We equip regional cancer hospitals with radiotherapy rooms, and install and service the machines with our own engineers. We need an isocentric 6 MV medical linear accelerator with its patient couch, for rooms whose pits and wall lasers already exist.

1. Volume: 60 machines a year.
2. The X-ray source is 1,000 mm from the isocentre, which lies 1,330 mm above the floor. Square fields from 10 to 350 mm there, with full corners.
3. The source turns 180° each way from upright, a full turn taking at most 70 s. Field and couch each turn 90° both ways. The three axes pass within 1 mm of one point.
4. The couch carries 200 kg. Its top comes down to 800 mm and up to the isocentre, and moves 180 mm to each side and 800 mm lengthwise. With 135 kg at full side travel it tilts no more than 0.5° (IEC 60977).
5. The head carries 15 kg of beam accessories. With none fitted, 450 mm stays clear between head and isocentre.
6. No more than 0.1 % of the beam goes on past the patient to the room's walls. No more than 0.2 % leaks from the head into the patient's plane outside the largest field.
7. The pit is 1,400 by 3,100 mm and 260 mm deep, and its top must be flush with the floor. The ceiling is at 3,000 mm. Total mass is at most 6,500 kg.
8. Supply: 400 V three-phase, 12 kW. Mains, chilled water and control lines arrive in the pit.
9. Stops at the couch, the machine, the console and the walls halt beam and motion. An open room door halts the beam. If the mains fails, the patient comes down to 1,000 mm or lower within a minute.
10. No cables or hoses hang outside. Main fixings and drives can be checked with couch and gantry in place.

**Design reasoning**

## What the room dictates

The source circles at 1,000 mm and the floor is 1,330 mm below the axis. Everything behind the source must therefore fit in 330 mm, less the swing of its corners. The 260 mm pit rules out a deep couch column. The largest loads are:

- about 31 kN of gantry, estimated to act 1 m ahead of its bearing: 31 kN m
- 200 kg on a couch that overhangs its turntable
- 15 kg on the head at any gantry angle

## Four choices that set the layout

| Choice | Taken | Alternative, and why it loses |
|---|---|---|
| Beam source | Short tube aimed straight at the patient | A tube along the gantry needs a bending magnet, with its supply and shielding. At 6 MV the straight tube fits. |
| Beam past the patient | Lead stopper opposite the head | A plain counterweight balances the head too, but leaves the beam to the walls. |
| Couch lift | Scissors | At its lowest, the platform's top is 280 mm above the base. A column would need several stages for 650 mm of stroke. |
| Lines to the gantry | Flat band wound like a clock spring | A bundle along the axis has 484 mm from cable bridge to bulkhead: 180° / 0.484 m = 372° of twist a metre. |

## A tube that fits above the floor

Four and a half cavities are 225 mm long. With an estimated 90 MΩ/m, 2.4 MW and 100 mA, the energy is √(2.4 MW × 90 MΩ/m × 0.225 m) − 0.1 A × 90 MΩ/m × 0.225 m / 2 = 6.0 MV.

A 33 mm tungsten plug closes the shield behind the gun and ends 1.1 mm under the spun cap. The cap's corner swings at 1,305 mm and clears the floor by 25 mm.

Spigots and dowels lead from target to collimator with less than 0.2 mm of play in all. Four tungsten jaws, 80 mm thick, roll on tracks curved about the target, so their faces keep pointing at it.

## Lead as counterweight

The stopper's disc is 160 mm thick and weighs 1,105 kg. With 15.9 mm of steel case it makes 160/55 + 15.9/100 = 3.07 tenth-value layers, which pass 0.086 %. It widens from 840 to 916 mm with the beam, which spreads 14° each way.

Its middle lies 750 mm from the axis, so it gives 10.8 kN × 0.75 m = 8.1 kN m against the head. The overhang to the first bolts is 10.8 kN × 0.42 m = 4.5 kN m. Two 38 mm spars and two tube knees carry it.

## Gantry bearing and cable wrap

A preloaded four-point ring, 650 by 830 mm, leaves its centre open for the lines. Each of its two rings has 24 M16 bolts. Those on the smaller circle, 685 mm, take the most: 4 × 31 / (24 × 0.685) = 7.5 kN each. The supplier must confirm the ring's tilting capacity.

Twelve lines lie side by side between a 340 mm drum and an oval trough. In motion, the 20 mm pulse cable bends no tighter than 180 mm, nine times its diameter.

## Couch

The arms are 940 mm long and stand at 9.6° when lowest. Platform, carriage, top and patient weigh about 5.1 kN, so the screw pulls 5.1 / tan 9.6° = 30 kN. Its support bearing is rated for 81 kN. A second brake sits on the screw itself: 70 N m against 48 without friction, or about 38 with it.

One screw drives both sides, so mostly the ties between the arms resist roll. Each is a box tube of 127 by 50.8 by 6.35 mm, about five times as stiff in torsion as a round tube of the same height and wall.

The couch hangs on a 50.8 mm tongue. At its last bolts, about 570 kg of couch at 0.79 m and 200 kg at 0.95 m make 6.3 kN m, or about 121 MPa in the 121 mm net width of S355. Two key holes, 93 mm nearer the turntable's axis, leave 132 mm: even if the bolts before them took nothing, 7.0 kN m would make 123 MPa there.

## Drives

| Axis | Needed | Available |
|---|---|---|
| Gantry | About 260 N m of imbalance and cable drag, plus friction in ring and seals | 2.9 N m × 300 × 6 × 0.4 = 2,090 N m; rated 2,000 |
| Collimator | 15 kg, 170 mm off axis: 25 N m, plus friction | 80 N m |
| Turntable | About 1,200 kg m² with the top run back, to 3°/s in 0.5 s: 126 N m, plus friction | 450 N m, limited by the worm box |
| Lift | 30 kN in the screw | 2.4 N m × 30 × 2π × 0.85 / 10 mm = 38 kN |
| Couch slides | 5.1 kN × (0.01 friction + 0.009 slope) = 97 N, plus seals | 300 N |
| Jaws | 310 N for one lower jaw; a pair's weights largely cancel at the screw | 500 N |

The gantry's chain pulls 2,000 N m / 0.437 m = 4.6 kN. Both chain motors sit on slides with 30 mm of take-up.

## Making sixty a year

Sixty a year pays for jigs and simple forms, but hardly for casting patterns or press tools. Most structure is therefore cut plate and tube. Bearing and guide seats have 0.4 mm to grind off after welding.

| Pieces | Material | Process |
|---|---|---|
| Floor frame, stand, gantry, stopper case | Mild steel S235 | Sawn, laser or flame cut, welded |
| Couch base, scissor arms and ties | Structural steel S355 | Cut, welded; arm bores ground in line |
| Large sprockets, racks, jaw tracks | Steel C45 | Laser cut and ground; sawn and toothed; milled |
| Lift shafts | 42CrMo4 | Turned, hardened, ground |
| Tube cells | Copper | Milled, furnace brazed |
| Stand covers; column covers | Steel DC01; aluminium 5052-H32 | Laser cut, bent or rolled |
| Gun cap, collimator drum | Aluminium 5052-H32 | Spun |
| Head shells | ABS | Vacuum formed |
| Cable trough and drum; clamps | Aluminium 5052-H32; PA12 | Cut and rolled; sintered |
| Jaws, primary cone, shield plug; shield rings, stopper disc | Tungsten alloy; lead | Bought to drawing |

Ring bearings, gearmotors, guides, ball screw, magnetron, modulator, cooler and safety relays are bought.

## Stops and power loss

One safety relay drops motion and beam at any stop. Another drops the beam for the room door, any of seven cover switches, or lost water flow or gas pressure. With the mains off, a battery releases the lift's brakes and drives the couch down while a lever is held.

## Building and servicing

1. Level the floor frame and bolt on the stand.
2. Fit ring, hub, sprocket and chain; hang the gantry frame.
3. Lay the cable band from behind, then put in the large units.
4. Lock the gantry, hang the stopper, build the head and fit the collimator; unlock once they balance.
5. Fit turntable, lift, carriage and top.
6. Align the axes and prove the interlocks.

The gantry ring's fixed bolts are reached from inside the stand, its turning ones behind the column's front cover. The turntable's motor lifts out under a floor hatch, and one of two plugged holes in the disc comes over each of its fixed ring's bolts as the couch turns. The disc, which the couch's arm clamps down, would hide the bolts between hub and turning ring, so each has a plugged key hole above it: ten in the disc, two through the arm.

## Check against the brief

The model that follows doesn't yet have the changes that rows 2, 4, 6, 7, 8 and 9 call for, nor the sensing edges named under the trade-offs. It must have them all before it is released.

| Need | Verdict |
|---|---|
| 1 Volume | Met: no process needs more than jigs and simple forms |
| 2 Source and field | Distances met; jaws set 5 to 400 mm. A 350 mm field's corners lie at 247 mm, inside the 249 mm cone, but aren't shown to be full: the cone ends about 0.1 m from the target, so each millimetre of focal spot blurs its edge by about 9 mm. The blur has to be worked out, and cone and stopper widened to suit. Energy to be tested |
| 3 Rotation | Met: ±180°, 60 s a turn; field ±95°, couch ±95° with the gantry upright. The 1 mm point is to be tested |
| 4 Couch | Travel met: top 706 to 1,356 mm, though below 856 mm only with the gantry near level, which the buyer has yet to accept; ±200 and 900 mm. 200 kg to be load tested. Tilt to be tested: estimated 0.44° with the top 200 mm below the isocentre, more when lower. It has to be worked out down to the lowest height, and the arms' ties stiffened or their bushes' play cut until 0.5° holds there |
| 5 Head | 537 mm clear: met. The 15 kg is to be load tested |
| 6 Radiation | Stopper 0.086 %, but 0.11 % with the 57 mm of lead a layer of NCRP 151, and more at the pockets for its screw tips: the disc must be at least 57 × 2.84 + 6 = 168 mm thick. Head estimated under 0.1 % outside the cone's beam; both to be measured. Inside that beam a jaw alone passes 10^(−80/33) = 0.4 %, even beside the largest field: missed there. The jaws must be at least 90 mm thick |
| 7 Room | Plan and ceiling met: frame 1,240 by 2,805 mm, swing to 2,635 mm. Flush top missed in any pit whose floor is more than 0.5 mm uneven: the frame is 259.5 mm high, which leaves 0.5 mm to level it. Shallower floor beams must leave more; how much, a survey of the pits must show, and the beams' stiffness has to be worked out. Mass to be weighed: 5,000 kg planned, up to 5,750 kg estimated |
| 8 Supply | Missed if all runs at once: 8 + 0.92 + 0.58 + 2.16 + 0.48 = 12.1 kW before losses in the supplies. The control must hold lift and turntable still while the beam is on; the rest is to be measured. Mains, water and control lines come up from the pit: met |
| 9 Stops, lowering | Circuits provided, to be proved; the console and the buttons on it and on the walls aren't in the model yet; lowering estimated at 36 s |
| 10 Lines, access | No line hangs outside: met. Access met: even the bolts between the turntable's hub and its ring, which lie under the disc, are reached through plugged key holes in disc and couch arm |
| Cost | Not costed |

Trade-offs that remain:

- The couch goes below 996 mm only with the gantry upright or near level, and below 856 mm only near level. A relay enforces this on battery too. With the gantry upright, the top of the stopper's housing is 730 mm above the floor, and a top run forward at 816 mm would lay its side tubes on it. At 856 mm they clear it by 40 mm, and by 29 mm where it curves up to the column.
- A turned couch can still meet the stopper, so the operator makes a dry run. Sensing edges round stopper and head must also stop gantry and couch at a touch, be it of the couch or of a foot under the head; the run-on at full speed has to be worked out, and whether edges deep enough for it fit where the stopper passes the carriage by 28 mm and the head the floor by 25 mm.
- The tray's handles are bows only 40 mm deep, like its bar, with 28 mm for the fingers. Loops 151 mm deep would come within 393 mm of the isocentre, measured along the beam. With the head underneath that is 937 mm above the floor, and the side tubes of a couch at 996 mm, which hang down to 910 mm, would be struck by them as the head turns.
- The relay's limit of 996 mm keeps the couch off the head. With the head 27° from straight underneath, a couch at 906 mm would meet even the bare head: its side tubes would reach 570 mm from the gantry's axis, and the drum's face lies at 554 mm. At 996 mm they reach √(260² + 420²) = 494 mm, and nothing on head or tray comes nearer than 504 mm, so a straight, centred couch clears both at every gantry angle and still comes down to 1,000 mm. It would touch the tray 12 mm lower: the top's sag under 200 kg and the lift's run-on must together stay below that, which is to be measured. A couch turned or run aside reaches further, and accessories may hang below the tray's bar: the dry run must cover both.
- Straight behind the gun, an estimated 0.14 % of the beam escapes. The cap leaves no room for a thicker plug, so the rooms' shielding has to be checked for it.
- Fields above about 350 mm have clipped corners.

design.py (build123d, millimetres) builds the pieces and their assembly, and ends with product, the parts list, where each made piece names the folder of its shop programs. Its other words: bodies: what moves as one, the first standing still; joins: how the copies of a body hold; joints: a tree, each at 0 in the pose drawn; stops: copies that meet at the end of a range; loops: pins that close a linkage; couples: gears, screws, belts and cables; cables: drawn only; order: each copy with the way it comes from, and how far; show: about six seconds of the product at work; stands: false if it is held, hung or bolted down; mounted: what a wall, door or bench holds; slings: cloth or cord fast to two bodies; carries: the load of its use; yearly: how many are made in a year; spec: the ratings, loads, sizes and flows of such a product; drives: what moves each axis; tools: tool points with their payload. Part 1 of 8:

FILE: design.py
"""Isocentric 6 MV radiotherapy accelerator with beam stopper and scissor-lift couch."""

import functools
import math
from collections import defaultdict, namedtuple

from build123d import *


def grid(xs, ys):
    return [(x, y) for x in xs for y in ys]


def corners(x, y):
    return grid((-x, x), (-y, y))


def pairs(x, *ys):
    return grid((-x, x), ys)


def polar(radius, degrees):
    return radius * math.cos(math.radians(degrees)), radius * math.sin(math.radians(degrees))


def circle_of(d, count, start=0.0):
    return [polar(d / 2, start + 360 * k / count) for k in range(count)]


def about(centres, points):
    return [(cx + x, cy + y) for cx, cy in centres for x, y in points]


# ---------------------------------------------------------------- stock and standards
SHEET, SKIN = 1.52, 1.9  # steel and aluminium covers
P3, P5, P6, P8, P10, P13, P16, P19, P25, P51, P76, P102 = 3.04, 4.76, 6.35, 7.94, 9.53, 12.7, 15.88, 19.05, 25.4, 50.8, 76.2, 101.6  # plate gauges
PITCH = {3: 0.5, 4: 0.7, 5: 0.8, 6: 1, 8: 1.25, 10: 1.5, 12: 1.75, 16: 2, 20: 2.5, 24: 3}  # ISO 261
CLEAR = {3: 3.4, 4: 4.5, 5: 5.5, 6: 6.6, 8: 9, 10: 11, 12: 13.5, 16: 17.5, 20: 22, 24: 26}  # ISO 273
HEAD = {3: 5.5, 4: 7, 5: 8.5, 6: 10, 8: 13, 10: 16, 12: 18, 16: 24, 20: 30, 24: 36}  # ISO 4762, ISO 4017
KEY = {3: 2.5, 4: 3, 5: 4, 6: 5, 8: 6, 10: 8, 12: 10, 16: 14, 20: 17}
SMALL_KEY = {3: 2, 4: 2.5, 5: 3, 6: 4, 8: 5, 12: 8}  # ISO 7380, ISO 10642
COVER_HOLE = 6.6  # for M5, with room for the scatter of bent covers on welded frames
LEAD_IN = 0.8  # chamfer of shaft ends and bores
EDGE_BREAK = 0.3  # brushed onto the cut edges of covers and plates that a hand meets
VENT = 3.5  # in each tube that is welded shut
TICK_W, TICK_DEEP = 0.6, 0.3
Ticks = namedtuple("Ticks", "inner outer first pitch count")
POST_D = 20  # welded posts that carry covers
SKIM = 0.4  # ground off the seat of each ring bearing and guide, after welding and straightening
TIGHT, SLIDING = -0.02, 0.02  # reamed holes against their dowels
DOWEL_FLOAT = 1  # each way along the slot that takes the second dowel in a ring bearing or the primary cone
Dowel = namedtuple("Dowel", "d long")
HUB_DOWEL, RING_DOWEL, HEAD_DOWEL, SHORT_DOWEL, COLLAR_DOWEL = Dowel(16, 120), Dowel(16, 40), Dowel(8, 60), Dowel(8, 24), Dowel(4, 12)  # ISO 2338
EARTH_WASHER_T, RACK_WASHER_T, SLIDE_WASHER_T = 0.6, 1.2, 6  # DIN 6798, DIN 9021, DIN 7349

# ---------------------------------------------------------------- axes and pose
ISOCENTRE, TARGET = 1330, 1000
GANTRY_ANGLE, GANTRY_TRAVEL = 66, 180
COLLIMATOR_ANGLE, COLLIMATOR_TRAVEL = 20, 95
TURNTABLE_TRAVEL = 95
LIFT_DOWN, LIFT_UP = 380, 270
LATERAL_TRAVEL = 200
LONG_BACK, LONG_FORWARD = 350, 550  # the top then stands more than 50 from all that is on the gantry's face
FIELD, FIELD_LEAST, FIELD_MOST = 100, 5, 400  # at the isocentre

# ---------------------------------------------------------------- drive units
Ring = namedtuple("Ring", "outer race inner high step outer_circle inner_circle bolts bolt")
GANTRY_RING = Ring(830, 740, 650, 63, 9, 795, 685, 24, 16)
TURN_RING = Ring(640, 555, 470, 56, 10, 608, 502, 12, 12)
HEAD_RING = Ring(404, 338, 270, 40, 8, 370, 300, 8, 8)
Worm = namedtuple("Worm", "box deep motor_d motor_l shaft_d shaft_l bolt square")
GANTRY_WORM = Worm(220, 190, 130, 330, 40, 78, 12, 170)
TURN_WORM = Worm(120, 86, 82, 210, 25, 68, 8, 90)
HEAD_WORM = Worm(76, 64, 56, 120, 14, 63, 5, 58)
SLIDE_WORM = Worm(76, 64, 60, 130, 14, 39, 5, 58)
Chain = namedtuple("Chain", "pitch roller inside plates high wheel pinion thick centres")
GANTRY_CHAIN = Chain(25.4, 15.88, 15.75, 6, 22, 108, 18, P13 - SKIM, 876)  # ISO 606 16A, 138 links
TURN_CHAIN = Chain(19.05, 11.91, 12.57, 5, 17, 132, 18, P10 - SKIM, 637)  # ISO 606 12A, 152 links
TAKE_UP, LET_OUT = 30, 5  # travel of a chain's motor slide; it takes up more than the two links that can then be taken out
SLIDE_HALF, SLIDE_BOLT_Y, DRAW_LAND, DRAW_LUG = 145, (-95, 120), 25, 25
DRAW_LUG_Y = SLIDE_HALF + TAKE_UP + 5
SHAFT_KEY = {14: (5, 2), 20: (6, 2.5), 25: (8, 3), 30: (8, 3), 40: (12, 3)}  # DIN 6885: width, and height above the shaft
SPROCKET_HUB_L = 30
MODULE, BACKLASH = 2, 0.15
SLIDE_TEETH, HEAD_TEETH, RING_TEETH = 18, 40, 200
PINION_HUB_D, PINION_HUB_L, PINION_W, KEYWAY, SHAFT_HOLE = 28, 14, 19, 9.3, 22
RACK_W, RACK_H, RACK_BOLT_LINE, RACK_HOLE, RACK_ACCESS = 25, 20, 14, 9, 20
GUIDE_H, RAIL_W, RAIL_H, BUFFER = 36, 23, 23.6, 10.3  # roller guide RG25, ISO 12090
CAR_L, CAR_W, CAR_H, CAR_GRIP, CAR_FLANGE = 114.4, 46, 30.5, 10, (81, 70, 14)
CAR_BOLTS = corners(22.5, 28.5)
BOARD_L, BOARD_W, BOARD_T, BOARD_LIFT = 110, 80, 1.6, 8
BOARD_HOLES = corners(BOARD_L / 2 - 5, BOARD_W / 2 - 5)
STAND_EARTHS = [(65, 1870), (-330, 1790), (-330, 1750)]  # studs for the mains, the gantry and the couch
DECK_EARTH, TUB_EARTH, CARRIAGE_EARTH, LUG_L = (-225, 760), (115, 300), (35, -215), 18
BOARD_PLUGS, PLUG_H = {"J1": (-46, 0), "J2": (46, 0), "J3": (0, -32), "J4": (0, 32)}, 10

# ---------------------------------------------------------------- gantry: x across, y toward the stand, z from the axis toward the head
COLUMN_HALF, LEAN = 500, 0.08  # half width at the axis, and how it narrows toward the head
FACE_Y, BACK_Y, NOSE_Y = 780, 1308, 240
HOUSING_TOP, HOUSING_BOTTOM, COVE = -600, -838, 140
SEAM_Z, SEAM_W = 935, 10
FRONT_Y = -320
WALL, CHIN_WALL = 4, 5
# y, half width at the seam, height from the seam, radius of the crown, radius of the edge
HOOD_ROWS = [(FRONT_Y, 256, 156, 900, 36), (-300, 276, 171, 1060, 36), (-260, 302, 182, 1350, 34), (-150, 348, 196, 2000, 30), (0, 378, 210, 2500, 26),
             (200, 398, 228, 2600, 24), (450, 414, 246, 2100, 22), (FACE_Y, 429.8, 260, 1650, 20), (BACK_Y, 429.8, 270, 1220, 20)]
CHIN_ROWS = [*HOOD_ROWS[:2], (-260, 302, 184, 1350, 34), (-150, 348, 194, 2100, 30), (0, 378, 194, 3000, 26),
             (200, 398, 188, 4000, 24), (450, 414, 182, 5500, 22), (FACE_Y, 429.8, 178, 8000, 20), (BACK_Y, 429.8, 178, 8000, 20)]
TURRET_D, TURRET_TOP, NECK_D, NECK_H = 380, 1245, 232, 24
CAP_D, CAP_TOP, CAP_BRIM_D, CAP_ROUND = 250, 1300, 326, 8  # it passes the floor with 25 to spare
CAP_SLEEVE_D, CAP_SLEEVE_HOLE = 10, 10.5  # they earth the cap through the hood
SHROUD_D, SHROUD_BOTTOM, BLEND = 590, 670, 8
CHIN_SCREWS, POCKET_FLOOR = pairs(240, 340, 680), 775
PANEL_HALF, PANEL_HIGH, PANEL_CORNER, PANEL_PROUD, PANEL_BOW, PANEL_WALL = 240, 144, 28, 42, 1100, 3
GASKET_W, GASKET_T, GASKET_GRIP = 14, 5, 1.2
STRIP_L, STRIP_W, STRIP_Z, STRIP_T, STRIP_BOND = 410, 48, 30, 0.91, 0.3
STRIP_END_L, STRIP_END_W = 56, 12
CLEAT, CLEAT_T, CLEAT_X = 50, 5, 190
DIAL_D, BEZEL_W, DIAL_T = 440, 14, 5
DIAL_SCREWS = circle_of(DIAL_D - BEZEL_W, 6)
DIAL_LAMP, DIAL_TICKS = (-125, -145), [Ticks(181, 203, 0, 10, 36), Ticks(191, 203, 5, 10, 36)]
READOUT_W, READOUT_H = 220, 120
READOUT_SCREWS = corners(READOUT_W / 2 + 12, 40)

BACK_T, BACK_TOP, BACK_CROWN = 18.7, 1198, 1200  # ground flat
CHEEK_X, ARM_BOTTOM, ARM_TOP, ARM_FRONT = 284.5, 790, 1070, -120
DECK_Z = 850
HUB_D, HUB_BORE, HUB_T = 730, 640, P76 - 2 * SKIM
HUB_DOWELS, HUB_SCREWS, RING_DOWELS = circle_of(GANTRY_RING.inner_circle, 2), circle_of(GANTRY_RING.inner_circle, 2, 90), circle_of(GANTRY_RING.outer_circle, 2)
CHEEK_LAND, BOLT_RELIEF_W, BOLT_RELIEF_DEEP = 16, 36, 50  # the back plate inside each cheek's weld, and the slots beside the hub bolts
SPROCKET_DOWEL_HOLE = HUB_DOWEL.d + 0.5  # the dowels centre the sprocket within the run-out of ISO 606, and the hub bolts clamp it
DECK_SEAT, LIFTING_EYES = (-255, 255, -255, 290), grid((700, 1000), [1015])
BRIDGE_Y, GROMMET_D = 1000, 110
STOPPER_HALF, STOPPER_TOP, STOPPER_CORNER = 466, -660, 290
LEAD_D, LEAD_TOP_D, LEAD_T, LEAD_LAND = 916, 840, 160, 12  # the primary beam is 832 across where it enters the lead, and 912 where it leaves
SPAR_X, SPAR_T, SPAR_FRONT, SPAR_RAKE, CASE_END, CASE_BEND, TAIL_END, TOE_HALF = 220, 38.1, 375, 45, 620, 10, 1010, 420
STOPPER_BOLTS = pairs(SPAR_X, 420, 560, 710, 960)
STOPPER_POSTS, SPAR_SCREWS = pairs(410, -240) + pairs(240, -410), pairs(SPAR_X, 445, 590)  # they hold the case's floor
TAIL_HALF = SPAR_X + SPAR_T / 2 + P6
KNEE_W, KNEE_H, KNEE_WALL, KNEE_ANGLE, KNEE_Y = 50, 150, 5, 45, 338  # a tube in each shoulder of the case
KNEE_X, KNEE_L = (STOPPER_HALF + TAIL_HALF) / 2 - P6, (STOPPER_HALF - TAIL_HALF) / math.cos(math.radians(KNEE_ANGLE))
TRIM_W, TRIM_L, TRIM_T, TRIM_Y, TRIM_PLATES = 360, 200, P10, 1160, 1
TRIM_BOLTS = pairs(110, 0)
HOUSING_SCREWS = pairs(395, 325)
FACE_SCREWS = pairs(400, -400, 80, 560)
CASSETTE_W, CASSETTE_L, CASSETTE_BAR = 420, 330, 26
CASSETTE_SCREWS = corners((CASSETTE_W - CASSETTE_BAR) / 2, 110)
CASSETTE_RAIL_X, CASSETTE_RAIL_L, CASSETTE_RAIL, CASSETTE_STOP_Y, CASSETTE_STOP_H, CASSETTE_PITCH = 255, 450, 20, 210, 12, 190
POINTER_SCREWS = pairs(55, 0)
GRAB_AT, GRAB_D, GRAB_OUT, GRAB_SIDE, GRAB_BEND = (-365, -622), 25, 160, 100, 40

DECK_TOP = DECK_Z + P25
RING_SEAT, SHIELD_SEAT = DECK_Z + SKIM, DECK_TOP - SKIM
WEB_Y = FACE_Y + SKIN + P13  # rear face of the column's front plate
TOE_TOP = STOPPER_TOP + P25
LEAN_ANGLE = math.degrees(math.atan(LEAN))
BACK_EDGE_SCREWS = grid([BACK_Y - BACK_T / 2], (-780, -240, 300, 860))
WEB_EDGE_SCREWS = grid([WEB_Y - P13 / 2], (-540, -80, 380, 860))
NOSE_EDGE_SCREWS = grid([NOSE_Y + P13 / 2], (-790, -650))
HOOD_SCREWS = grid([BACK_Y - BACK_T / 2], (980, 1070))
KEEL_SCREWS_NOSE, KEEL_SCREWS_BACK = pairs(490, NOSE_Y + P13 / 2), grid((-490, 0, 490), [BACK_Y - BACK_T / 2])

# ---------------------------------------------------------------- beam line
# Tenth-value layers at 6 MV: tungsten alloy 33, lead 55, steel 100. A jaw passes 0.4 % of the beam, the primary cone 0.15 %, the beam stopper 0.09 %.
# The target sends about 2 % of the beam backward, of which tube and shield plug pass under a tenth.
SHIELD_D, SHIELD_COLLAR_D, SHIELD_GATE_D, SHIELD_NECK_D, SHIELD_BOSS_D = 500, 500, 450, 346, 214
SHIELD_T, SHIELD_COLLAR_T, SHIELD_GATE_T, SHIELD_NECK_T, SHIELD_BOSS_T, SHIELD_PLAY = 101, 69, 67, 93, 59, 3
SHIELD_PLUG_D, SHIELD_PLUG_T, SHIELD_PLUG_SCREWS = 204, 33, corners(35, 80)
SHIELD_BOLTS, TIE_RODS, TIE_NUT = corners(190, 110), circle_of(296, 4, 45), 19
SHIELD_TOP = SHIELD_SEAT + SHIELD_T
GATE_Z = SHIELD_TOP + SHIELD_COLLAR_T
NECK_TOP = GATE_Z + SHIELD_GATE_T + SHIELD_NECK_T
# Spigots and dowels in reamed holes lead from the target through cone, shield base, deck and ring bearing to the crown plate, with 0.15 of play in all.
HEAD_DOWELS, CONE_DOWELS, CROWN_DOWELS = circle_of(HEAD_RING.inner_circle, 2), grid([0], (-88, 88)), circle_of(HEAD_RING.outer_circle, 2, 90)
CONE_D, CONE_L, CONE_FLANGE_D, CONE_FLANGE_T, CONE_ANGLE, CONE_THROAT, CONE_LIP, DECK_HOLE = 150, 80, 200, 12, 14, 14, 2, 176
CONE_BOLTS, CHAMBER_SCREWS = corners(36, 80), circle_of(116, 3)
SPIGOT_D, SPIGOT_H = 30, 2.5
FILTER_D, FILTER_T, FILTER_CONE_D, FILTER_CONE_H, CHAMBER_T = 130, 3, 48, 18, 10
BLOCK_L, BLOCK_H, WATER_Z = 172, 40, 9
BLOCK_BOLTS = corners(78, 40)
CELL_L, CELL_W, CELL_H, CELLS, CELL_CORNER = 140, 96, 25, 8, 18  # two cells make half a wavelength at 2998 MHz
# Four and a half cavities are 225 long and have 90 megohms a metre: 2.4 MW give 6.0 MeV at a beam current of 100 mA.
# Main and side cavities all ring at 2996 MHz with a coupling of 2.6 %; denting the floors of the tuner holes raises them to 2998.
CAVITY_D, END_CAVITY_D, FEED_CAVITY_D = 75.8, 76.2, 74.1  # with a coupling slot, with none, and with slot and iris
CAVITY_DEEP, CAVITY_ROUND, NOSE_D, NOSE_H, NOSE_ROUND, BEAM_D = 22, 16, 16, 6, 5, 7
SIDE_X, SIDE_CAVITY_D, SIDE_CAVITY_DEEP, SIDE_NOSE_D, SIDE_GAP = 48, 36, 12, 14, 4.42
TUNER_D, TUNER_Z, TUNER_WALL = 6, 19, 1.5
IRIS_W, IRIS_DEEP, IRIS_Z = 32, 16, 40  # the iris is matched on the bench before the second braze
STACK_RODS, STACK_ROD_D, STACK_ROD_IN = corners(34, 38), 6, 10
PIPE_D, PIPE_WALL, PIPE_X, PIPE_Y, PIPE_IN, PIPE_SEAT, PIPE_LEG = 12, 1, 56, 27, 10, 12.1, CELLS * CELL_H + 0.5
PLUG_D, PLUG_L, GALLERY_D, STUB_END, TAIL_CUP, TAIL_L = 10, 8, 10.1, 260, 12, 34
ANODE_D, ANODE_T, ANODE_SPIGOT, GUN_D, GUN_H, GUN_SEAT, BUTTON_D, BUTTON_T = 94, 2, 1, 64, 22, 3, 12.5, 2
GUN_RING_T, GUN_RING_BORE = 4, GUN_D + 0.06
POTTING_T, CAN_BORE, CAN_WALL, CAN_FLANGE, CAN_HOLE, CAN_SCREWS = 7, 70, 1.5, 2.6, 8, circle_of(86, 4)  # 25 kV over 7 of silicone, which bears 20 kV a mm
GUN_LEAD_D, GUN_LEAD_HOLE, GUN_LEAD_AT, GUN_LEAD_Z = 10, 10.5, (-PIPE_X, 55.5), 19
GUN_LEAD_ANGLE = math.degrees(math.atan2(*GUN_LEAD_AT[::-1]))
CAN_DEEP = GUN_H - GUN_SEAT + POTTING_T
WAVEGUIDE_W, WAVEGUIDE_H, WAVEGUIDE_WALL, WAVEGUIDE_L = 76.2, 38.1, 2, 300
FEED_W, FEED_H, FEED_WALL = 80, 42, 4  # the evacuated guide, WR-284 inside, which is dead soft after brazing: the air bends it with 14 MPa
COLLAR_W, COLLAR_H, COLLAR_DOWEL_X, BRAZE_GAP = 100, 58, 45, 0.2
SEAL_W, SEAL_H, GROOVE_W, GROOVE_DEEP = 2.2, 2.5, 3.4, 2
FLANGE_W, FLANGE_H = 120, 80
FLANGE_BOLTS = corners(49, 29)
PUMP_PORT, PUMP_BORE, WINDOW_L, CIRCULATOR_L, LOAD_PORT = 235, 15, 90, 230, 110
BENCH_HALF, BENCH_FOOT, BENCH_L, BENCH_Y, BENCH_BEND, RF_HEIGHT = 110, 155, 500, 1000, 12, 70
BENCH_BOLTS, RF_FEET, MAGNETRON_OFF = corners(138, 220), corners(75, 65), 160
BLOCK_Z = SHIELD_TOP + CONE_FLANGE_T
CELL_Z = BLOCK_Z + BLOCK_H
FEED_Z = CELL_Z + IRIS_Z
WINDOW_Y = CELL_W / 2 + WAVEGUIDE_L
CIRCULATOR_Y = WINDOW_Y + WINDOW_L + WAVEGUIDE_L + CIRCULATOR_L / 2
MAGNETRON_Y = CIRCULATOR_Y + CIRCULATOR_L / 2 + MAGNETRON_OFF
HEAD_DRIVE_Y = MODULE * (RING_TEETH + HEAD_TEETH) / 2
HEAD_BOARDS = [(-190, 440), (-190, 580), (190, 440)]
BOTTLE_AT, BOTTLE_FEET = (205, 640), pairs(48, 0)
TILT_SENSOR_AT, TILT_SENSOR_FEET, HOOD_SWITCH_AT, SWITCH_LUG = (215, 780), pairs(28, 0), (BACK_Y - BACK_T - 35, 1025), 60
DECK_DUCTS, DOSE_DUCT, DOSE_ANGLE = pairs(215, 1010), 300, 135

# ---------------------------------------------------------------- collimator
DRUM_D, DRUM_TAPER, DRUM_TOP, DRUM_ROUND, DRUM_HOLE = 530, 8, 700, 18, 420
DRUM_SCREWS = circle_of(456, 8, 22.5)
CROWN_D, CROWN_HOLE = 500, 170  # the plate under the ring bearing
FACE_PLATE_D, FACE_PLATE_TOP, PORT = 490, 562, 190
CROWN_TOP = RING_SEAT - HEAD_RING.high
CROWN_Z = CROWN_TOP - P13
FACE_PLATE_Z = FACE_PLATE_TOP - P6
PILLARS, PILLAR_D = circle_of(440, 4), 32
Jaws = namedtuple("Jaws", "near wide long arc track_half track_high")
UPPER, LOWER = Jaws(235, 84.7, 170, 280, 135, 100), Jaws(340, 104.7, 210, 380, 172, 112)
JAW_T, ROLLER_D, ROLLER_ANGLES, PIN_D, PIN_L, PIN_IN = 80, 16, (3.5, 12), 8, 60, 14
STUD_D, STUD_L, STUD_PLAIN = 6, 16, 8  # cam follower KR16
SLIP_L, SLIP_W, SLIP_T, SLIP_IN = 80, 20, 0.61, 13  # a bronze slip on each end of a jaw keeps it square between its tracks
SLIP_SHIM_T, JAW_PLAY = 0.3, 0.1  # the shim under each slip comes 0.6 thick, and is peeled until the jaw has this end play
JAW_GAP = SLIP_SHIM_T + SLIP_T + JAW_PLAY / 2
PIN_ANGLE, TRACK_W = sum(ROLLER_ANGLES) / 2, ROLLER_D + 0.15
SPINDLE_D, SPINDLE_LEAD, SPINDLE_OFF, SPINDLE_HIGH, HANGER_X, HANGER_W = 10, 2, 23, 35, 156, 44  # Tr10x2
SPINDLE_SHIM_T, SPINDLE_PLAY, SPINDLE_BUSH_FLANGE = 0.5, 0.2, 2  # a shim ring at each shoulder is picked to centre the spindle with this end play
SPINDLE_SHOULDER = HANGER_X - SPINDLE_BUSH_FLANGE - SPINDLE_PLAY / 2 - SPINDLE_SHIM_T
YOKE_W, YOKE_L, YOKE_FOOT_W, YOKE_FOOT_T, YOKE_REACH, NUT_D, FORK_W, FORK_DEEP = 19, 40, 35, 6.5, 52, 18, PIN_D + 0.06, 36
YOKE_CAR, YOKE_RAIL, YOKE_BOLTS, YOKE_RAIL_SCREWS = (58.8, 32, 16), (310, 15, 10), corners(12.5, 12.5), (-120, -40, 40, 120)  # miniature guide MGN15H
YOKE_BASE = YOKE_CAR[2] - SPINDLE_HIGH
PIN_SEAT, NUT_SEAT, BUSH_HOLE = PIN_D - 0.02, NUT_D - 0.03, 11.98
JAW_BOX_L, JAW_MOTOR_BOLTS, HANGER_PITCH, TRACK_PITCH = 34, corners(16, 16), 12, 100
MIRROR_Z, MIRROR_UP, MIRROR_DOWN, MIRROR_W = 832, 34, 52, 120
MIRROR_SCREWS, FOLD_X, FOLD_SCREWS, LIGHT_HOLE = grid([118], (-20, 20)), 114, grid([3], (-24, 24)), 20
# The light is folded down through the crown plate, so that the filament is as far from the field mirror as the target is.
# With the chin off, the lamp is set, and drawn out to change its bulb, from the side of the whole head
LAMP_Z, LAMP_D, LAMP_THREAD, LAMP_SHOULDER, LAMP_GRIP_D, LAMP_END = 2 * MIRROR_Z - TARGET + FOLD_X, 16, 18, 172, 24, 200
LAMP_SCREWS, LAMP_FOOT = grid([FOLD_X + 28], (-140, -166)), 4
RANGER_R, RANGER_ANGLE, RANGER_SCREWS = 188, 20, pairs(26, 0)  # behind the tray
RANGER_TILT = math.degrees(math.atan(RANGER_R / FACE_PLATE_TOP))  # its axis meets the beam's at the isocentre
TRAY_W, TRAY_FRONT, TRAY_DROP, TRAY_RAIL_L, TRAY_RAIL_W, TRAY_RAIL_H, TRAY_GROOVE = 340, -185, 5, 180, 22, 18, 6
TRAY_RAIL_SCREWS = grid([TRAY_W / 2 + 8], (-65, 65))
TRAY_BAR_L, TRAY_BAR_W, TRAY_BAR_H, TRAY_BAR_ROUND, TRAY_PLAY = 250, 30, 40, 3, 0.45
TRAY_BAR_Y = TRAY_FRONT + TRAY_BAR_W / 2
TRAY_BAR_SCREWS, TRAY_STUDS = pairs(90, 0), pairs(20, 0)
BAIL_D, BAIL_SPAN, BAIL_BEND, BAIL_THREAD = 12, 112, 18, 12
BAIL_H = TRAY_BAR_H - BAIL_D / 2  # no deeper than the bar, so that they stay clear of a patient above the head
BAILS = pairs(132, 0)
TRAY_TOP = FACE_PLATE_Z - TRAY_DROP
TRAY_LATCHES, LATCH_HOLE, LATCH_PIN_D, LATCH_PIN_L, LATCH_GAP = pairs(50, -135), 6, 5, 8, 3  # each pin stands 5 deep in the face plate
LATCH_SWITCH_SCREWS, LATCH_SWITCH_H, TRAY_SENSOR_AT, TRAY_SENSOR_L = pairs(15, 0), 22, (126, -140), 30
TRAY_STOP_D, TRAY_STOP_L = 14, 14
TRAY_STOPS = pairs(110, TRAY_FRONT + TRAY_W + TRAY_STOP_D / 2 + 0.2)

# ---------------------------------------------------------------- stand
STAND_HALF, STAND_FRONT, STAND_CORNER, PLINTH_H, JOINT_GAP = 560, 1360, 14, 120, 4
STAND_BACK, STAND_H, RETURN = 2260, 1800, 60
STAND_MID = (STAND_FRONT + STAND_BACK) / 2
FRAME_X, FRAME_HALF_L = STAND_HALF - SHEET, (STAND_BACK - STAND_FRONT) / 2 - 15
BULKHEAD_Y, BULKHEAD_T = BACK_Y + HUB_T + GANTRY_CHAIN.thick + GANTRY_RING.high, P25 - SKIM  # at the ring's seat
BULKHEAD_SEAT = (-430, 430, ISOCENTRE - 510, STAND_H)
RIB_Z, UPPER_RIB, LOWER_RIB = 341, 260, 90  # behind the bulkhead, above and below the bearing's bore
LOCK_L, LOCK_W, LOCK_H, LOCK_EDGE, LOCK_BOLTS, LOCK_SCREW_L = 140, 80, 60, 19, pairs(45, -38), 110
GANTRY_DRIVE_Z = ISOCENTRE - GANTRY_CHAIN.centres
SHELF_Z, SHELF_DUCT, RISER_Y = 760, (-110, 160, 1740, 1820), 1795
SHELF_TOP = SHELF_Z + P10
STAND_BOLTS = pairs(415, 1550, 1680, 2100, 2200)
STAND_JACKS = pairs(415, 1615, 2150)  # they steer the loaded gantry's axis onto the turntable's, before the foot is shimmed and bolted
FLOOR_DUCT = (-90, 90, 1720, 1900)
DOOR_POSTS = grid([40], (160, 700))
PANEL_SCREW_Z, RETURN_SCREW, SIDE_SCREW, PLINTH_SCREWS, ROOF_SCREW = (200, 950, 1700), 38, 360, (60, 380), 300
STOP_BUTTON_AT, RESET_AT, LOWERING_AT = grid((40, 140, 240), [1540])
Mount = namedtuple("Mount", "barrel hole notch over")
STOP_MOUNT, PAD_MOUNT, STOP_NUT_T, STOP_BARREL_L, CONTACT_L, CONTACT_IN = Mount(22, 22.3, 3.2, 24.1), Mount(16, 16.2, 1.7, 17.9), 6, 18, 40, 8  # IEC 60947-5-1
SWITCH_Y, SWITCH_Z, SWITCH_L, SWITCH_DUCT_X = (-412, -270, 412), 1300, 34, 486  # behind door, side panel and back
Unit = namedtuple("Unit", "wide deep high at")
TANK, COOLER = Unit(250, 420, 480, (-235, 1990, P19)), Unit(250, 420, 520, (235, 1990, P19))
MODULATOR, MAINS = Unit(480, 380, 800, (-230, 2020, SHELF_TOP)), Unit(340, 300, 480, (290, 2060, SHELF_TOP))
AMPLIFIER, AMPLIFIER_PITCH, UNIT_FOOT = Unit(60, 200, 190, (220, 1680, SHELF_TOP)), 115, 4
INTERLOCK_AT = (-380, 1650)
RELAY, BATTERY = Unit(45, 110, 100, (0, 1650, SHELF_TOP)), Unit(170, 130, 150, (30, 1642, SHELF_TOP))
RELAYS = STOP_RELAY, BEAM_RELAY, ZONE_RELAY = grid((-255, -155, -490), [RELAY.at[1]])

# ---------------------------------------------------------------- cable wrap behind the gantry's bearing
# The gantry's lines are laced side by side into a flat band, which lies like a clock spring between a drum on the gantry and an oval trough in the stand: they bend, and don't twist.
HOSE_D, PULSE_LEAD_D = 18, 20  # the hose's bore is 12.5
BAND = {"tube hose": HOSE_D, "dose 1": 3, "dose 2": 3, "rear screw": 8, "coupler": 6, "tuner": 6, "beam circuit": 5, "bus": 12,
        "magnetron hose": HOSE_D, "earth": 6, "ion pump": 6, "gun": GUN_LEAD_D, "front screw": 8, "magnetron": PULSE_LEAD_D}  # lanes from the rear; two are left for the clamps' screws
BAND_GAP, BAND_EDGE, BAND_BEND, BAND_TURNS = 2, 6, 4 * PULSE_LEAD_D, 3  # the bend is that of its fixed tails, the turns those with the gantry upright
BAND_ENTRY, BAND_FAN, BAND_CLOSED = (-312, -228), 205, 0.9  # the lines come forward in a row beside the trough, and close up inside the drum
WRAP_W = sum(BAND.values()) + BAND_GAP * (len(BAND) - 1) + 2 * BAND_EDGE
LANES = {name: BAND_EDGE + sum(list(BAND.values())[:k]) + k * BAND_GAP + d / 2 for k, (name, d) in enumerate(BAND.items())}
WRAP_HALF_W, WRAP_HALF_H, WRAP_CORNER, WRAP_TAIL, WRAP_MOUTH, WRAP_END_TURN = 377, 325, 319, 20, 30, 75  # inside the wall, which passes between the ribs and leaves the ring bolts free
WRAP_LIP_L, WRAP_LIP_TURN = 20, 45  # it turns the wall's cut edge away from the band
WRAP_POSTS, WRAP_BOLTS, WRAP_EAR, WRAP_SPACER_D, WRAP_SPACER_L = circle_of(784, 4, 45), circle_of(850, 4, 45), 36, 14, 14
WRAP_Y = BULKHEAD_Y + BULKHEAD_T + WRAP_SPACER_L + P3 + WRAP_W  # inner face of the rear plate
WRAP_DRUM_D, WRAP_DRUM_PLAY, WRAP_DRUM_RIM, WRAP_WINDOW = 340, 6, 15, (128, 168)
WRAP_DRUM_L = WRAP_Y - BRIDGE_Y - P6 + WRAP_DRUM_RIM
WRAP_FOOT_BOLTS, WRAP_FOOT_L, WRAP_FOOT_W, WRAP_FOOT_LAND = corners(205, 60), 450, 160, 15
COMB_L, COMB_H, COMB_PLAY, COMB_SUNK, COMB_BITE = 16, 24, 3, 5.5, 0.04  # a clamp squeezes each line by this share of its diameter
COMB_SCREWS, COMB_NUT_SAG = grid([0], (LANES["rear screw"], LANES["front screw"])), 0.05  # inside the drum a nut stands on its corners
WALL_COMB = [(-WRAP_TAIL / 2, 0)]

# ---------------------------------------------------------------- floor frame and turntable
RIM_D, DISC_D, DISC_TOP, RIM_TOP = 910, 760, 0, 0
RIM_TICKS, DISC_INDEX = Ticks(387, 417, 90 - TURNTABLE_TRAVEL, 5, 39), Ticks(350, 375, 90, 0, 1)
RIM_POSTS, DISC_SCREWS = circle_of(872, 12, 15), circle_of(680, 6)
TURN_HUB_D, TURN_HUB_BORE, TURN_HUB_T = 740, 400, P51 - 2 * SKIM
BOLT_WAYS, BOLT_WAY_D, DISC_PLUG_D, DISC_PLUG_L = circle_of(TURN_RING.outer_circle, 2), 22, 24, 12  # turning the couch brings them over each bolt of the fixed ring
KEY_PLUG_D, KEY_PLUG_L, KEY_WAY_D = 12, 10, 10.5  # over each bolt of the turning ring, for a key of 8
TURN_HUB_Z = DISC_TOP - P13 - TURN_HUB_T
PIT_SEAT = TURN_HUB_Z - TURN_CHAIN.thick - TURN_RING.high
PIT_TOP, PIT_SEATS = PIT_SEAT + SKIM, [(-325, 325, -280, 280), (-280, 280, -325, 325)]
BEAM_X, BEAM_W, BEAM_H, BEAM_FRONT, PIT_END, TIE, TIE_Y = 510, 100, 250, -540, 860, 80, 300
BEAM_WALL, PIT_FRONT, PIT_DEPTH, PIT_COVER_SCREWS = 6, -460, BEAM_H + P10, pairs(BEAM_X, -480, -60, 60, 700, 1290)
BEARER_W, BEARER_H, BEARER_WALL, BEARER_Y = 50, 30, 4, (-465, 465, 930, 1335)  # under the free edges of pit cover and hatch
LEVEL_LUG, LEVEL_LUG_T, LEVEL_LUG_Z, LEVEL_SCREW_L = 60, 25, 35, 80
LEVEL_SCREWS = pairs(BEAM_X + (BEAM_W + LEVEL_LUG) / 2, -300, 2000)
TONGUE_HALF, TONGUE_FRONT, TONGUE_END, DUCT_W = 110, -195, -800, 40
TONGUE_BOLTS, LID_SCREWS = pairs(85, -218, -280, -335), pairs(44, -260, -540)
TONGUE_Z, TONGUE_PAD_END = DISC_TOP + P5, -360  # a pad lifts the tongue clear of the rim

# ---------------------------------------------------------------- couch
BASE_X, BASE_TUBE, BASE_WALL, BASE_TOP, BASE_FRONT, BASE_BACK = 250, 80, 8, 95, -570, -1690
LIFT_Y = (BASE_FRONT + BASE_BACK) / 2
TUB_X, TUB_Y, TUB_H, PLATFORM_H, PLATFORM_TOP, TUB_BEND = 262, 530, 115, 60, 755, 11
FOLDS, FOLD_DEPTH, CREASE, CLOTH, CUFF = 9, 49, 6, 0.5, 20
CUFF_LOW, CUFF_HIGH = BASE_TOP + TUB_H - 16, PLATFORM_TOP - 34  # middles of the cuffs
SIDE_CLAMP_SCREWS, END_CLAMP_SCREWS = (-480, -160, 160, 480), (-210, 0, 210)
ARM_L, ARM_W, ARM_END, SPACER_D, SPACER_WALL = 940, 90, 60, 40, 4.5
ARM_TIE, ARM_TIE_W, ARM_TIE_H, ARM_TIE_WALL = 268, 127, P51, P6  # torsion boxes of tube 5 x 2 x 1/4 inch, which keep the couch level with its top run sideways
PIVOT_Y, PIVOT_HIGH, WHEEL_D, WHEEL_BORE, WHEEL_W = -655, 55, 52, 20, 14
SHAFT_D, SHAFT_CAP_D = 29.97, 36  # 30 f7; 15 kN a side at the lowest position bend it with 125 MPa
BUSH_D, BUSH_WALL, BUSH_L, BUSH_RIM, BUSH_FLANGE = 34.05, 1.985, 16, 42, 2  # ISO 3547 30 x 34, which comes oversize
BUSH_SEAT, GUIDE_BORE = 34.01, 30.16  # 34 H7; the pivot shafts stand still in holes of 1 3/16 inch
BUSH_BORE = BUSH_SEAT - 2 * BUSH_WALL  # as pressed in, with 0.07 of play
INNER_X, OUTER_X, GUIDE_X, GUIDE_PLATE_H = 160.5, 182, 203.5, 100
CROSSHEAD_L, CROSSHEAD_W, CROSSHEAD_H, FOOT_PIN_IN, FOOT_PIN_D, BALL_NUT_D = 320, 60, 90, 40, 25, 50
FOOT_PIN_SEAT, WHEEL_X, LOCK_NUT_D, LOCK_NUT_T = FOOT_PIN_D - 0.03, GUIDE_X - 0.2, 38, 12
THRUST_Y, THRUST_HALF, THRUST_H, GUSSET_X, GUSSET_L = -970, 90, 108, 66, 285
THRUST_BOLTS, BALL_NUT_BOLTS, SUPPORT_L, BALL_SCREW_END, BALL_LEAD = corners(38, 38), circle_of(65, 4, 45), 40, -1640, 10
SUPPORT_PILOT_D, SUPPORT_PILOT_L, SUPPORT_PILOT_PLAY = 80, 12, 0.8  # the support housing runs on from its flange into the brake plate
LIFT_MOTOR_D, LIFT_FLANGE, BRAKE_D, BRAKE_L, BRAKE_SEAT, BRAKE_HUB_D, BRAKE_HUB_L, BRAKE_SCREWS = 88, 14, 148, 56, 30, 60, 36, circle_of(132, 3, 90)
BRAKE_Z = P19 + SUPPORT_L + P13  # along the ball screw, from the gearmotor's flange
PIVOT_LOW, PIVOT_TOP = BASE_TOP + P6 + PIVOT_HIGH, PLATFORM_TOP - P6 - PIVOT_HIGH
RISE = PIVOT_TOP - PIVOT_LOW
ARM_ANGLE = math.degrees(math.asin(RISE / ARM_L))
SPAN, SPAN_MOST, SPAN_LEAST = (math.sqrt(ARM_L**2 - h**2) for h in (RISE, RISE - LIFT_DOWN, RISE + LIFT_UP))
SHAFT_HALF, ROLLER_HALF, CENTRE_HALF = GUIDE_X + P13 + 0.3, GUIDE_X + WHEEL_W, OUTER_X + P19 + BUSH_FLANGE + 0.25

CARRIAGE_Y, CARRIAGE_HALF_L, END_CAP_L, END_CAP_WALL = -1100, 600, 30, 2.5
SKIRT_X, WAIST_X, SKIRT_Z, LEDGE_LOW, LEDGE_HIGH, LEDGE_ROUND = 298, 274, 758, 858, 890, 18
RECESS_HALF, RECESS_LOW, RECESS_HIGH, RECESS_DEEP = 560, 768, 844, 16
KNOB_D, KNOB_Z, KNOB_Y = 58, 922, (-452, -338, 338, 452)
TAG_L, TAG_W, TAG_Z, BADGE_L, BADGE_W = 68, 12, 968, 165, 24
LEVER_Y, LEVER_Z, PAD_Y, PILOT_Y = (-72, 0, 72), 812, 538, 122
TAB_L, TAB_W, TAB_AT, BEAD_L, BEAD_W, BEAD_T = 44, 14, (-505, 835), 560, 10, 6
# Sensing edges lie where a slide closes on a finger: inside both skirts, and across the foot end under the top
SKIRT_EDGE_X, SKIRT_EDGE_H, END_EDGE_L, END_EDGE_W, END_EDGE_H = 272, 22, 510, 25, 18
CAR_SEAT = PLATFORM_TOP - SKIM
CHASSIS_Z = CAR_SEAT + GUIDE_H - SKIM
CHANNEL_X, CHANNEL_W, CHANNEL_H, CHANNEL_WALL, CHANNEL_DUCT = 140, 70, 177.8, P6, 25
CHASSIS_HALF_L = CARRIAGE_HALF_L - END_CAP_WALL - P3
CHANNEL_Z, TABLE_Z = CHASSIS_Z + P10 + CHANNEL_H / 2, CHASSIS_Z + P10 + CHANNEL_H - SKIM
TABLE_TOP = TABLE_Z + P13
END_EDGE_Z, END_EDGE_LEAD = TABLE_TOP + SHEET - END_EDGE_W / 2, (0, TABLE_Z - 7)
TABLE_BOLTS, SIDE_COVER_SCREWS = pairs(180, -540, -420, -260, -135, 135, 260, 420, 540), pairs(250, -500, -170, 170, 500)
# The carriage is too narrow for two cars on a rail, so a pair of rails lies at each end: four cars bear 3960 N m, against 1310 with the patient on the edge.
CROSS_PAIR_Y, CROSS_PAIR, CROSS_SEAT_W, CROSS_RAIL_SCREWS, CROSS_RACK_TEETH, CROSS_RACK_BOLTS = 350, 100, 136, range(-240, 241, 120), 72, range(-120, 121, 80)
CROSS_RAILS = [end * CROSS_PAIR_Y + side * CROSS_PAIR / 2 for end in (-1, 1) for side in (-1, 1)]
CROSS_RAIL_L = CAR_L + 2 * LATERAL_TRAVEL + 2 * BUFFER
LONG_RAIL_X, LONG_CARS, LONG_RAIL_SCREWS, LONG_RACK_TEETH, LONG_RACK_BOLTS = 182, (-1090, -760), range(-600, 601, 120), 152, range(-400, 401, 160)
LONG_RAIL_L = LONG_CARS[1] - LONG_CARS[0] + CAR_L + LONG_BACK + LONG_FORWARD + 2 * BUFFER
LONG_RAIL_Y = (sum(LONG_CARS) + LONG_BACK - LONG_FORWARD) / 2
LATERAL_DRIVE_Y, LONG_DRIVE_X, LONG_DRIVE_Y, GUARD_HALF, RIB_W = -1060, 96, -980, 44, 180
LOOP_LOW, LOOP_HIGH, LOOP_X, LOOP_HOLE, LOOP_APEX = -985, -905, -40, 50, 152  # rolling cable loop, which stays between the carriage's skirts
GRIP_X, GRIP_H, GRIP_AXIS, GRIP_OFF = 4, 24, 14, 10
BUS_D, CLIP_T, CLIP_REACH, CLIP_AXIS, CLIP_SPACER_L = 12, 1.6, 16, 8, 30  # P-clips DIN 3016
BUS_OFF, BUS_BOW, BUS_X = 36, 70, -140  # from the arms' centre lines, the slack bow's radius about their centre shaft, and under the platform
OUTER_CLIPS, INNER_CLIPS = grid((280, 190), [CLIP_REACH - BUS_OFF]), grid((180, 355), [BUS_OFF - CLIP_REACH])
RIB_CLIPS, RIB_UNDER = grid([BUS_X + CLIP_REACH], (-35, -75)), PLATFORM_TOP - P6 - P16
LONG_RACK_Y = LONG_DRIVE_Y - 16 * math.pi * MODULE
SLIDE_RADIUS = MODULE * SLIDE_TEETH / 2
CARRIAGE_BOARDS, BOARD_HATCH, HATCH_LAP = [(-58, -110), (-58, -220)], (-135, 90, -290, -58), 20
HATCH_SCREWS = grid((BOARD_HATCH[0] - HATCH_LAP / 2, BOARD_HATCH[1] + HATCH_LAP / 2), BOARD_HATCH[2:])
TOP_HALF, TOP_FOOT, TOP_WAIST, TOP_WINDOW, TOP_HEAD = 260, -2010, -1780, -610, 140
TUBE_W, TUBE_H, TUBE_WALL, THIN_WALL, SPINE, SPINE_WALL, FOOT_BAR_W, LEDGE_W, LEDGE_T = 38.1, 76.2, 4.76, 3, 50, 5, 25.4, 55, 12 - SKIM
TOP_UNDER = TABLE_TOP + GUIDE_H
TOP_Z = TOP_UNDER + SPINE
TOP_INSIDE = TOP_HALF - TUBE_W
TOP_PANEL_T, MAT_T, MAT_HALF, MAT_FOOT, MAT_HEAD = 10, 5, 225, -1760, -1020
WINDOW_SIDE, WINDOW_END, FILM_LAP, FILM_T = 50, 30, 22, 0.5  # the window's frame, and the film that is stretched over it
BODY_PANEL_SCREWS = pairs(TOP_HALF - TUBE_W / 2, -1720, -1190, -660)
WINDOW_PANEL_SCREWS = pairs(TOP_HALF - TUBE_W / 2, -560, 80)
FOOT_SCREW_X, FOOT_PANEL_END = 160, TOP_WAIST + TUBE_W - 7
FOOT_PANEL_SCREWS = pairs(FOOT_SCREW_X, TOP_FOOT + FOOT_BAR_W / 2) + pairs(TOP_HALF - TUBE_W / 2, TOP_WAIST + 20)

END_RAIL_L, END_RAIL_H, END_RAIL_T, END_RAIL_ROUND, END_RAIL_OFF, END_RAIL_SCREW = 500, 25, 10, 1.5, 14, 200  # 25 x 10 accessory rail
LATCH_Y = -1130


# ================================================================ features that the pieces share
UP, DOWN = (Align.CENTER, Align.CENTER, Align.MIN), (Align.CENTER, Align.CENTER, Align.MAX)
CUT = Mode.SUBTRACT
MIDDLE = [(0, 0)]


# A seat is a place on a face with its z pointing out of the face: holes go in at seats, and screws stand on them.
def top(points, z):
    return [Pos(x, y, z) for x, y in points]


def under(points, z):
    return [Pos(x, y, z) * Rot(180, 0, 0) for x, y in points]


def front(points, y):
    return [Pos(x, y, z) * Rot(90, 0, 0) for x, z in points]


def rear(points, y):
    return [Pos(x, y, z) * Rot(-90, 0, 0) for x, z in points]


def right(points, x):
    return [Pos(x, y, z) * Plane.YZ.location for y, z in points]


def left(points, x):
    return [Pos(x, y, z) * Rot(0, 0, 180) * Plane.YZ.location for y, z in points]


def both_sides(points, x):
    return right(points, x) + left(points, -x)


def on(frames, seats):
    return [frame * seat for frame in (frames if isinstance(frames, list) else [frames]) for seat in seats]


def across(y):
    """Stands a flat piece square to y, with its underside at y."""
    return front(MIDDLE, y)[0]


def along(x):
    """Stands a flat piece square to x, with its underside at x."""
    return right(MIDDLE, x)[0]


def column_half(z):
    return COLUMN_HALF - LEAN * z


def flanks(points, out=0.0):
    """Seats on both leaning sides of the gantry column."""
    return [Pos(s * column_half(z), y, z) * Rot(0, s * (90 - LEAN_ANGLE), 0) * Pos(0, 0, out) for s in (1, -1) for y, z in points]


def patch(x0, x1, y0, y1, radius=0, mode=Mode.ADD):
    with Locations(((x0 + x1) / 2, (y0 + y1) / 2)):
        RectangleRounded(x1 - x0, y1 - y0, radius, mode=mode) if radius else Rectangle(x1 - x0, y1 - y0, mode=mode)


def outline(*points, mode=Mode.ADD):
    turning = sum(a[0] * b[1] - a[1] * b[0] for a, b in zip(points, points[1:] + points[:1]))
    Polygon(*(points if turning > 0 else points[::-1]), align=None, mode=mode)


def mirrored(*points):
    return *points, *((-x, y) for x, y in points[::-1])


def holes(points, d):
    with Locations(*points):
        Circle(d / 2, mode=CUT)


def keyed_holes(points, mount, mode=CUT):
    """Panel holes with the notch that keeps a switch from turning."""
    with Locations(*points):
        Circle(mount.hole / 2, mode=mode)
        Rectangle(mount.notch, mount.over - mount.hole / 2, align=(Align.CENTER, Align.MIN), mode=mode)


def keyed_barrel(mount, length):
    boss(under(MIDDLE, 0), mount.barrel, length)
    block(0.15 - mount.notch / 2, mount.notch / 2 - 0.15, 0, mount.barrel / 2 + 1.5, -1.2, 0)


def block(x0, x1, y0, y1, z0, z1, mode=Mode.ADD):
    with Locations(((x0 + x1) / 2, (y0 + y1) / 2, z0)):
        Box(x1 - x0, y1 - y0, z1 - z0, align=UP, mode=mode)


def boss(seats, d, high):
    with Locations(*seats):
        Cylinder(d / 2, high, align=UP)


def drill(seats, d, deep):
    with Locations(*seats):
        Cylinder(d / 2, deep, align=DOWN, mode=CUT)


def turned(*points):
    """A half section (radius, z) to revolve about z; a third number rounds that corner."""
    with BuildSketch(Plane.XZ) as half:
        outline(*(p[:2] for p in points))
        for r, z, radius in (p for p in points if len(p) == 3):
            fillet(half.vertices().sort_by_distance((r, z, 0))[0], radius)
    return half.sketch


def bore_with(seats, *points):
    with BuildPart() as tool:
        revolve(turned(*points), Axis.Z)
    with Locations(*seats):
        add(tool.part, mode=CUT)


def tap(seats, d, deep):
    """Blind threads; the core hole runs three pitches further and ends in the drill's point."""
    core, end = round(d - PITCH[d], 1) / 2, deep + 3 * PITCH[d]
    bore_with(seats, (0, 0), (d / 2, 0), (d / 2, -deep), (core, -deep), (core, -end), (0, -end - 0.6 * core))


def ream(seats, d, deep):
    """Blind reamed holes for pressed pins."""
    bore_with(seats, (0, 0), (d / 2, 0), (d / 2, -deep - 2), (0.49 * d, -deep - 2), (0, -deep - 2 - 0.294 * d))


def hole_and_slot(seats, d, deep, through=False):
    """For a pair of dowels: the hole places the piece, and the slot, which points at it, only keeps it from turning."""
    hole, slot = seats
    (drill if through else ream)([hole], d, deep)
    with BuildSketch(Plane(slot.position, x_dir=hole.position - slot.position, z_dir=slot.z_axis.direction)) as mouth:
        SlotCenterToCenter(2 * DOWEL_FLOAT, d)
    extrude(mouth.sketch, -deep - 2, mode=CUT)


def skim(z, way, *areas):
    """Seats ground into the face at z, which looks up or down."""
    for area in areas:
        block(*area, *sorted((z, z - way * SKIM)), CUT)


def countersink(seats, d, deep):
    rim, hole = 1.12 * d, CLEAR[d] / 2
    bore_with(seats, (0, 0), (rim, 0), (hole, hole - rim), (hole, -deep), (0, -deep))


def counterbore(seats, d, deep, sunk):
    drill(seats, CLEAR[d], deep)
    drill(seats, HEAD[d] + 2, sunk)


def folded(points, thick, radius):
    """The section of a bent sheet; the points lie on one face, the sheet to their left, and radius is the inside one, of all bends or of each."""
    radii = radius if isinstance(radius, list) else [radius] * len(points)
    ways = [(Vector(b) - Vector(a)).normalized() for a, b in zip(points, points[1:])]
    lefts = [Vector(-w.Y, w.X) for w in ways]
    mitres = [lefts[0], *((a + b) / (1 + a.dot(b)) for a, b in zip(lefts, lefts[1:])), lefts[-1]]
    turns_left = [a.cross(b).Z > 0 for a, b in zip(ways, ways[1:])]
    other = [Vector(p) + m * thick for p, m in zip(points, mitres)]
    with BuildSketch() as section:
        with BuildLine():
            FilletPolyline(*points, radius=[r + thick * turn for r, turn in zip(radii, turns_left)])
            FilletPolyline(*other, radius=[r + thick * (not turn) for r, turn in zip(radii, turns_left)])
            Line(points[0], other[0])
            Line(points[-1], other[-1])
        make_face()
    return section.sketch


def break_edges(sheet, thick, size=EDGE_BREAK, by=chamfer):
    """On both faces, round the outline and the cut-outs; small round holes are left, as screws or switches fill them."""
    crosses = lambda edge: edge.geom_type == GeomType.LINE and abs(edge.length - thick) < 0.02
    cuts = [face for face in sheet.faces() if any(map(crosses, face.edges()))]
    if size:
        by([edge for face in cuts for edge in face.edges() if not crosses(edge) and not (edge.is_closed and edge.radius < 20)], size)


def box_section(wide, high, wall):
    with BuildSketch() as section:
        RectangleRounded(wide, high, 1.5 * wall)
        RectangleRounded(wide - 2 * wall, high - 2 * wall, 0.5 * wall, mode=CUT)
    return section.sketch


def pitch_radius(chain, teeth):
    return chain.pitch / 2 / math.sin(math.pi / teeth)


def sprocket_outline(chain, teeth):
    """ISO 606 teeth with a gap on +x."""
    radius, seat, flank = pitch_radius(chain, teeth), chain.roller / 2 + 0.03, math.radians(68)
    low = (radius - seat * math.cos(flank), seat * math.sin(flank))
    tip = (radius + chain.pitch / 4, low[1] + (radius + chain.pitch / 4 - low[0]) / math.tan(flank))
    with BuildLine() as tooth:
        Line((tip[0], -tip[1]), (low[0], -low[1]))
        ThreePointArc((low[0], -low[1]), (radius - seat, 0), low)
        Polyline(low, tip, Vector(tip[0], -tip[1]).rotate(Axis.Z, 360 / teeth))
    return Face(Wire([edge.rotate(Axis.Z, 360 * k / teeth) for k in range(teeth) for edge in tooth.edges()]))


def gear_outline(teeth):
    """20 degree involute teeth with a tooth on +x."""
    pitch, pressure = MODULE * teeth / 2, math.radians(20)
    base, root, tip = pitch * math.cos(pressure), pitch - 1.25 * MODULE, pitch + MODULE

    def half_angle(r):
        roll = math.acos(min(base / r, 1))
        return math.degrees((math.pi * MODULE / 2 - BACKLASH) / (2 * pitch) + math.tan(pressure) - pressure - math.tan(roll) + roll)

    start = max(base, root)
    with BuildLine() as tooth:
        for side in (-1, 1):
            ThreePointArc(*(polar(r, side * half_angle(r)) for r in (start, (start + tip) / 2, tip)))
            if start > root:
                Line(polar(root, side * half_angle(start)), polar(start, side * half_angle(start)))
        Line(polar(tip, -half_angle(tip)), polar(tip, half_angle(tip)))
        Line(polar(root, half_angle(start)), polar(root, 360 / teeth - half_angle(start)))
    return Face(Wire([edge.rotate(Axis.Z, 360 * k / teeth) for k in range(teeth) for edge in tooth.edges()]))


def outer_bolts(ring):
    return circle_of(ring.outer_circle, ring.bolts, 180 / ring.bolts)


def inner_bolts(ring):
    return circle_of(ring.inner_circle, ring.bolts, 180 / ring.bolts)


def ring_grip(ring):
    """How much of the fixed ring lies under its bolts' heads."""
    return ring.high - ring.step - ring.bolt - 1


def worm_bolts(worm, at=(0, 0)):
    return about([at], corners(worm.square / 2, worm.square / 2))


def slide_bolts(worm):
    """About the gearmotor's shaft, with +y away from the ring."""
    return pairs(worm.box / 2 + 32, *SLIDE_BOLT_Y)


def unit_feet(unit):
    return corners(unit.wide / 2 + 12, unit.deep / 2 - 25)


def unit_window(unit):
    with Locations(unit.at[:2]):
        RectangleRounded(unit.wide - 60, unit.deep - 80, 30, mode=CUT)


def engrave(ticks, z):
    with BuildSketch(Plane.XY.offset(z)) as marks:
        with PolarLocations((ticks.inner + ticks.outer) / 2, ticks.count, ticks.first, ticks.pitch * ticks.count):
            Rectangle(ticks.outer - ticks.inner, TICK_W)
    extrude(marks.sketch, -TICK_DEEP, mode=CUT)


def post(length, thread):
    with BuildPart() as part:
        Cylinder(POST_D / 2, length, align=UP)
        tap(top(MIDDLE, length), thread, 3 * thread)
    return part.part


# ================================================================ standard parts
def shank(d, length):
    return (d / 2, -length + 0.5), (d / 2 - 0.5, -length), (0, -length)


def hexagon(across_flats, z):
    with BuildSketch(Plane.XY.offset(z)) as sketch:
        RegularPolygon(across_flats / 2, 6, major_radius=False)
    return sketch.sketch
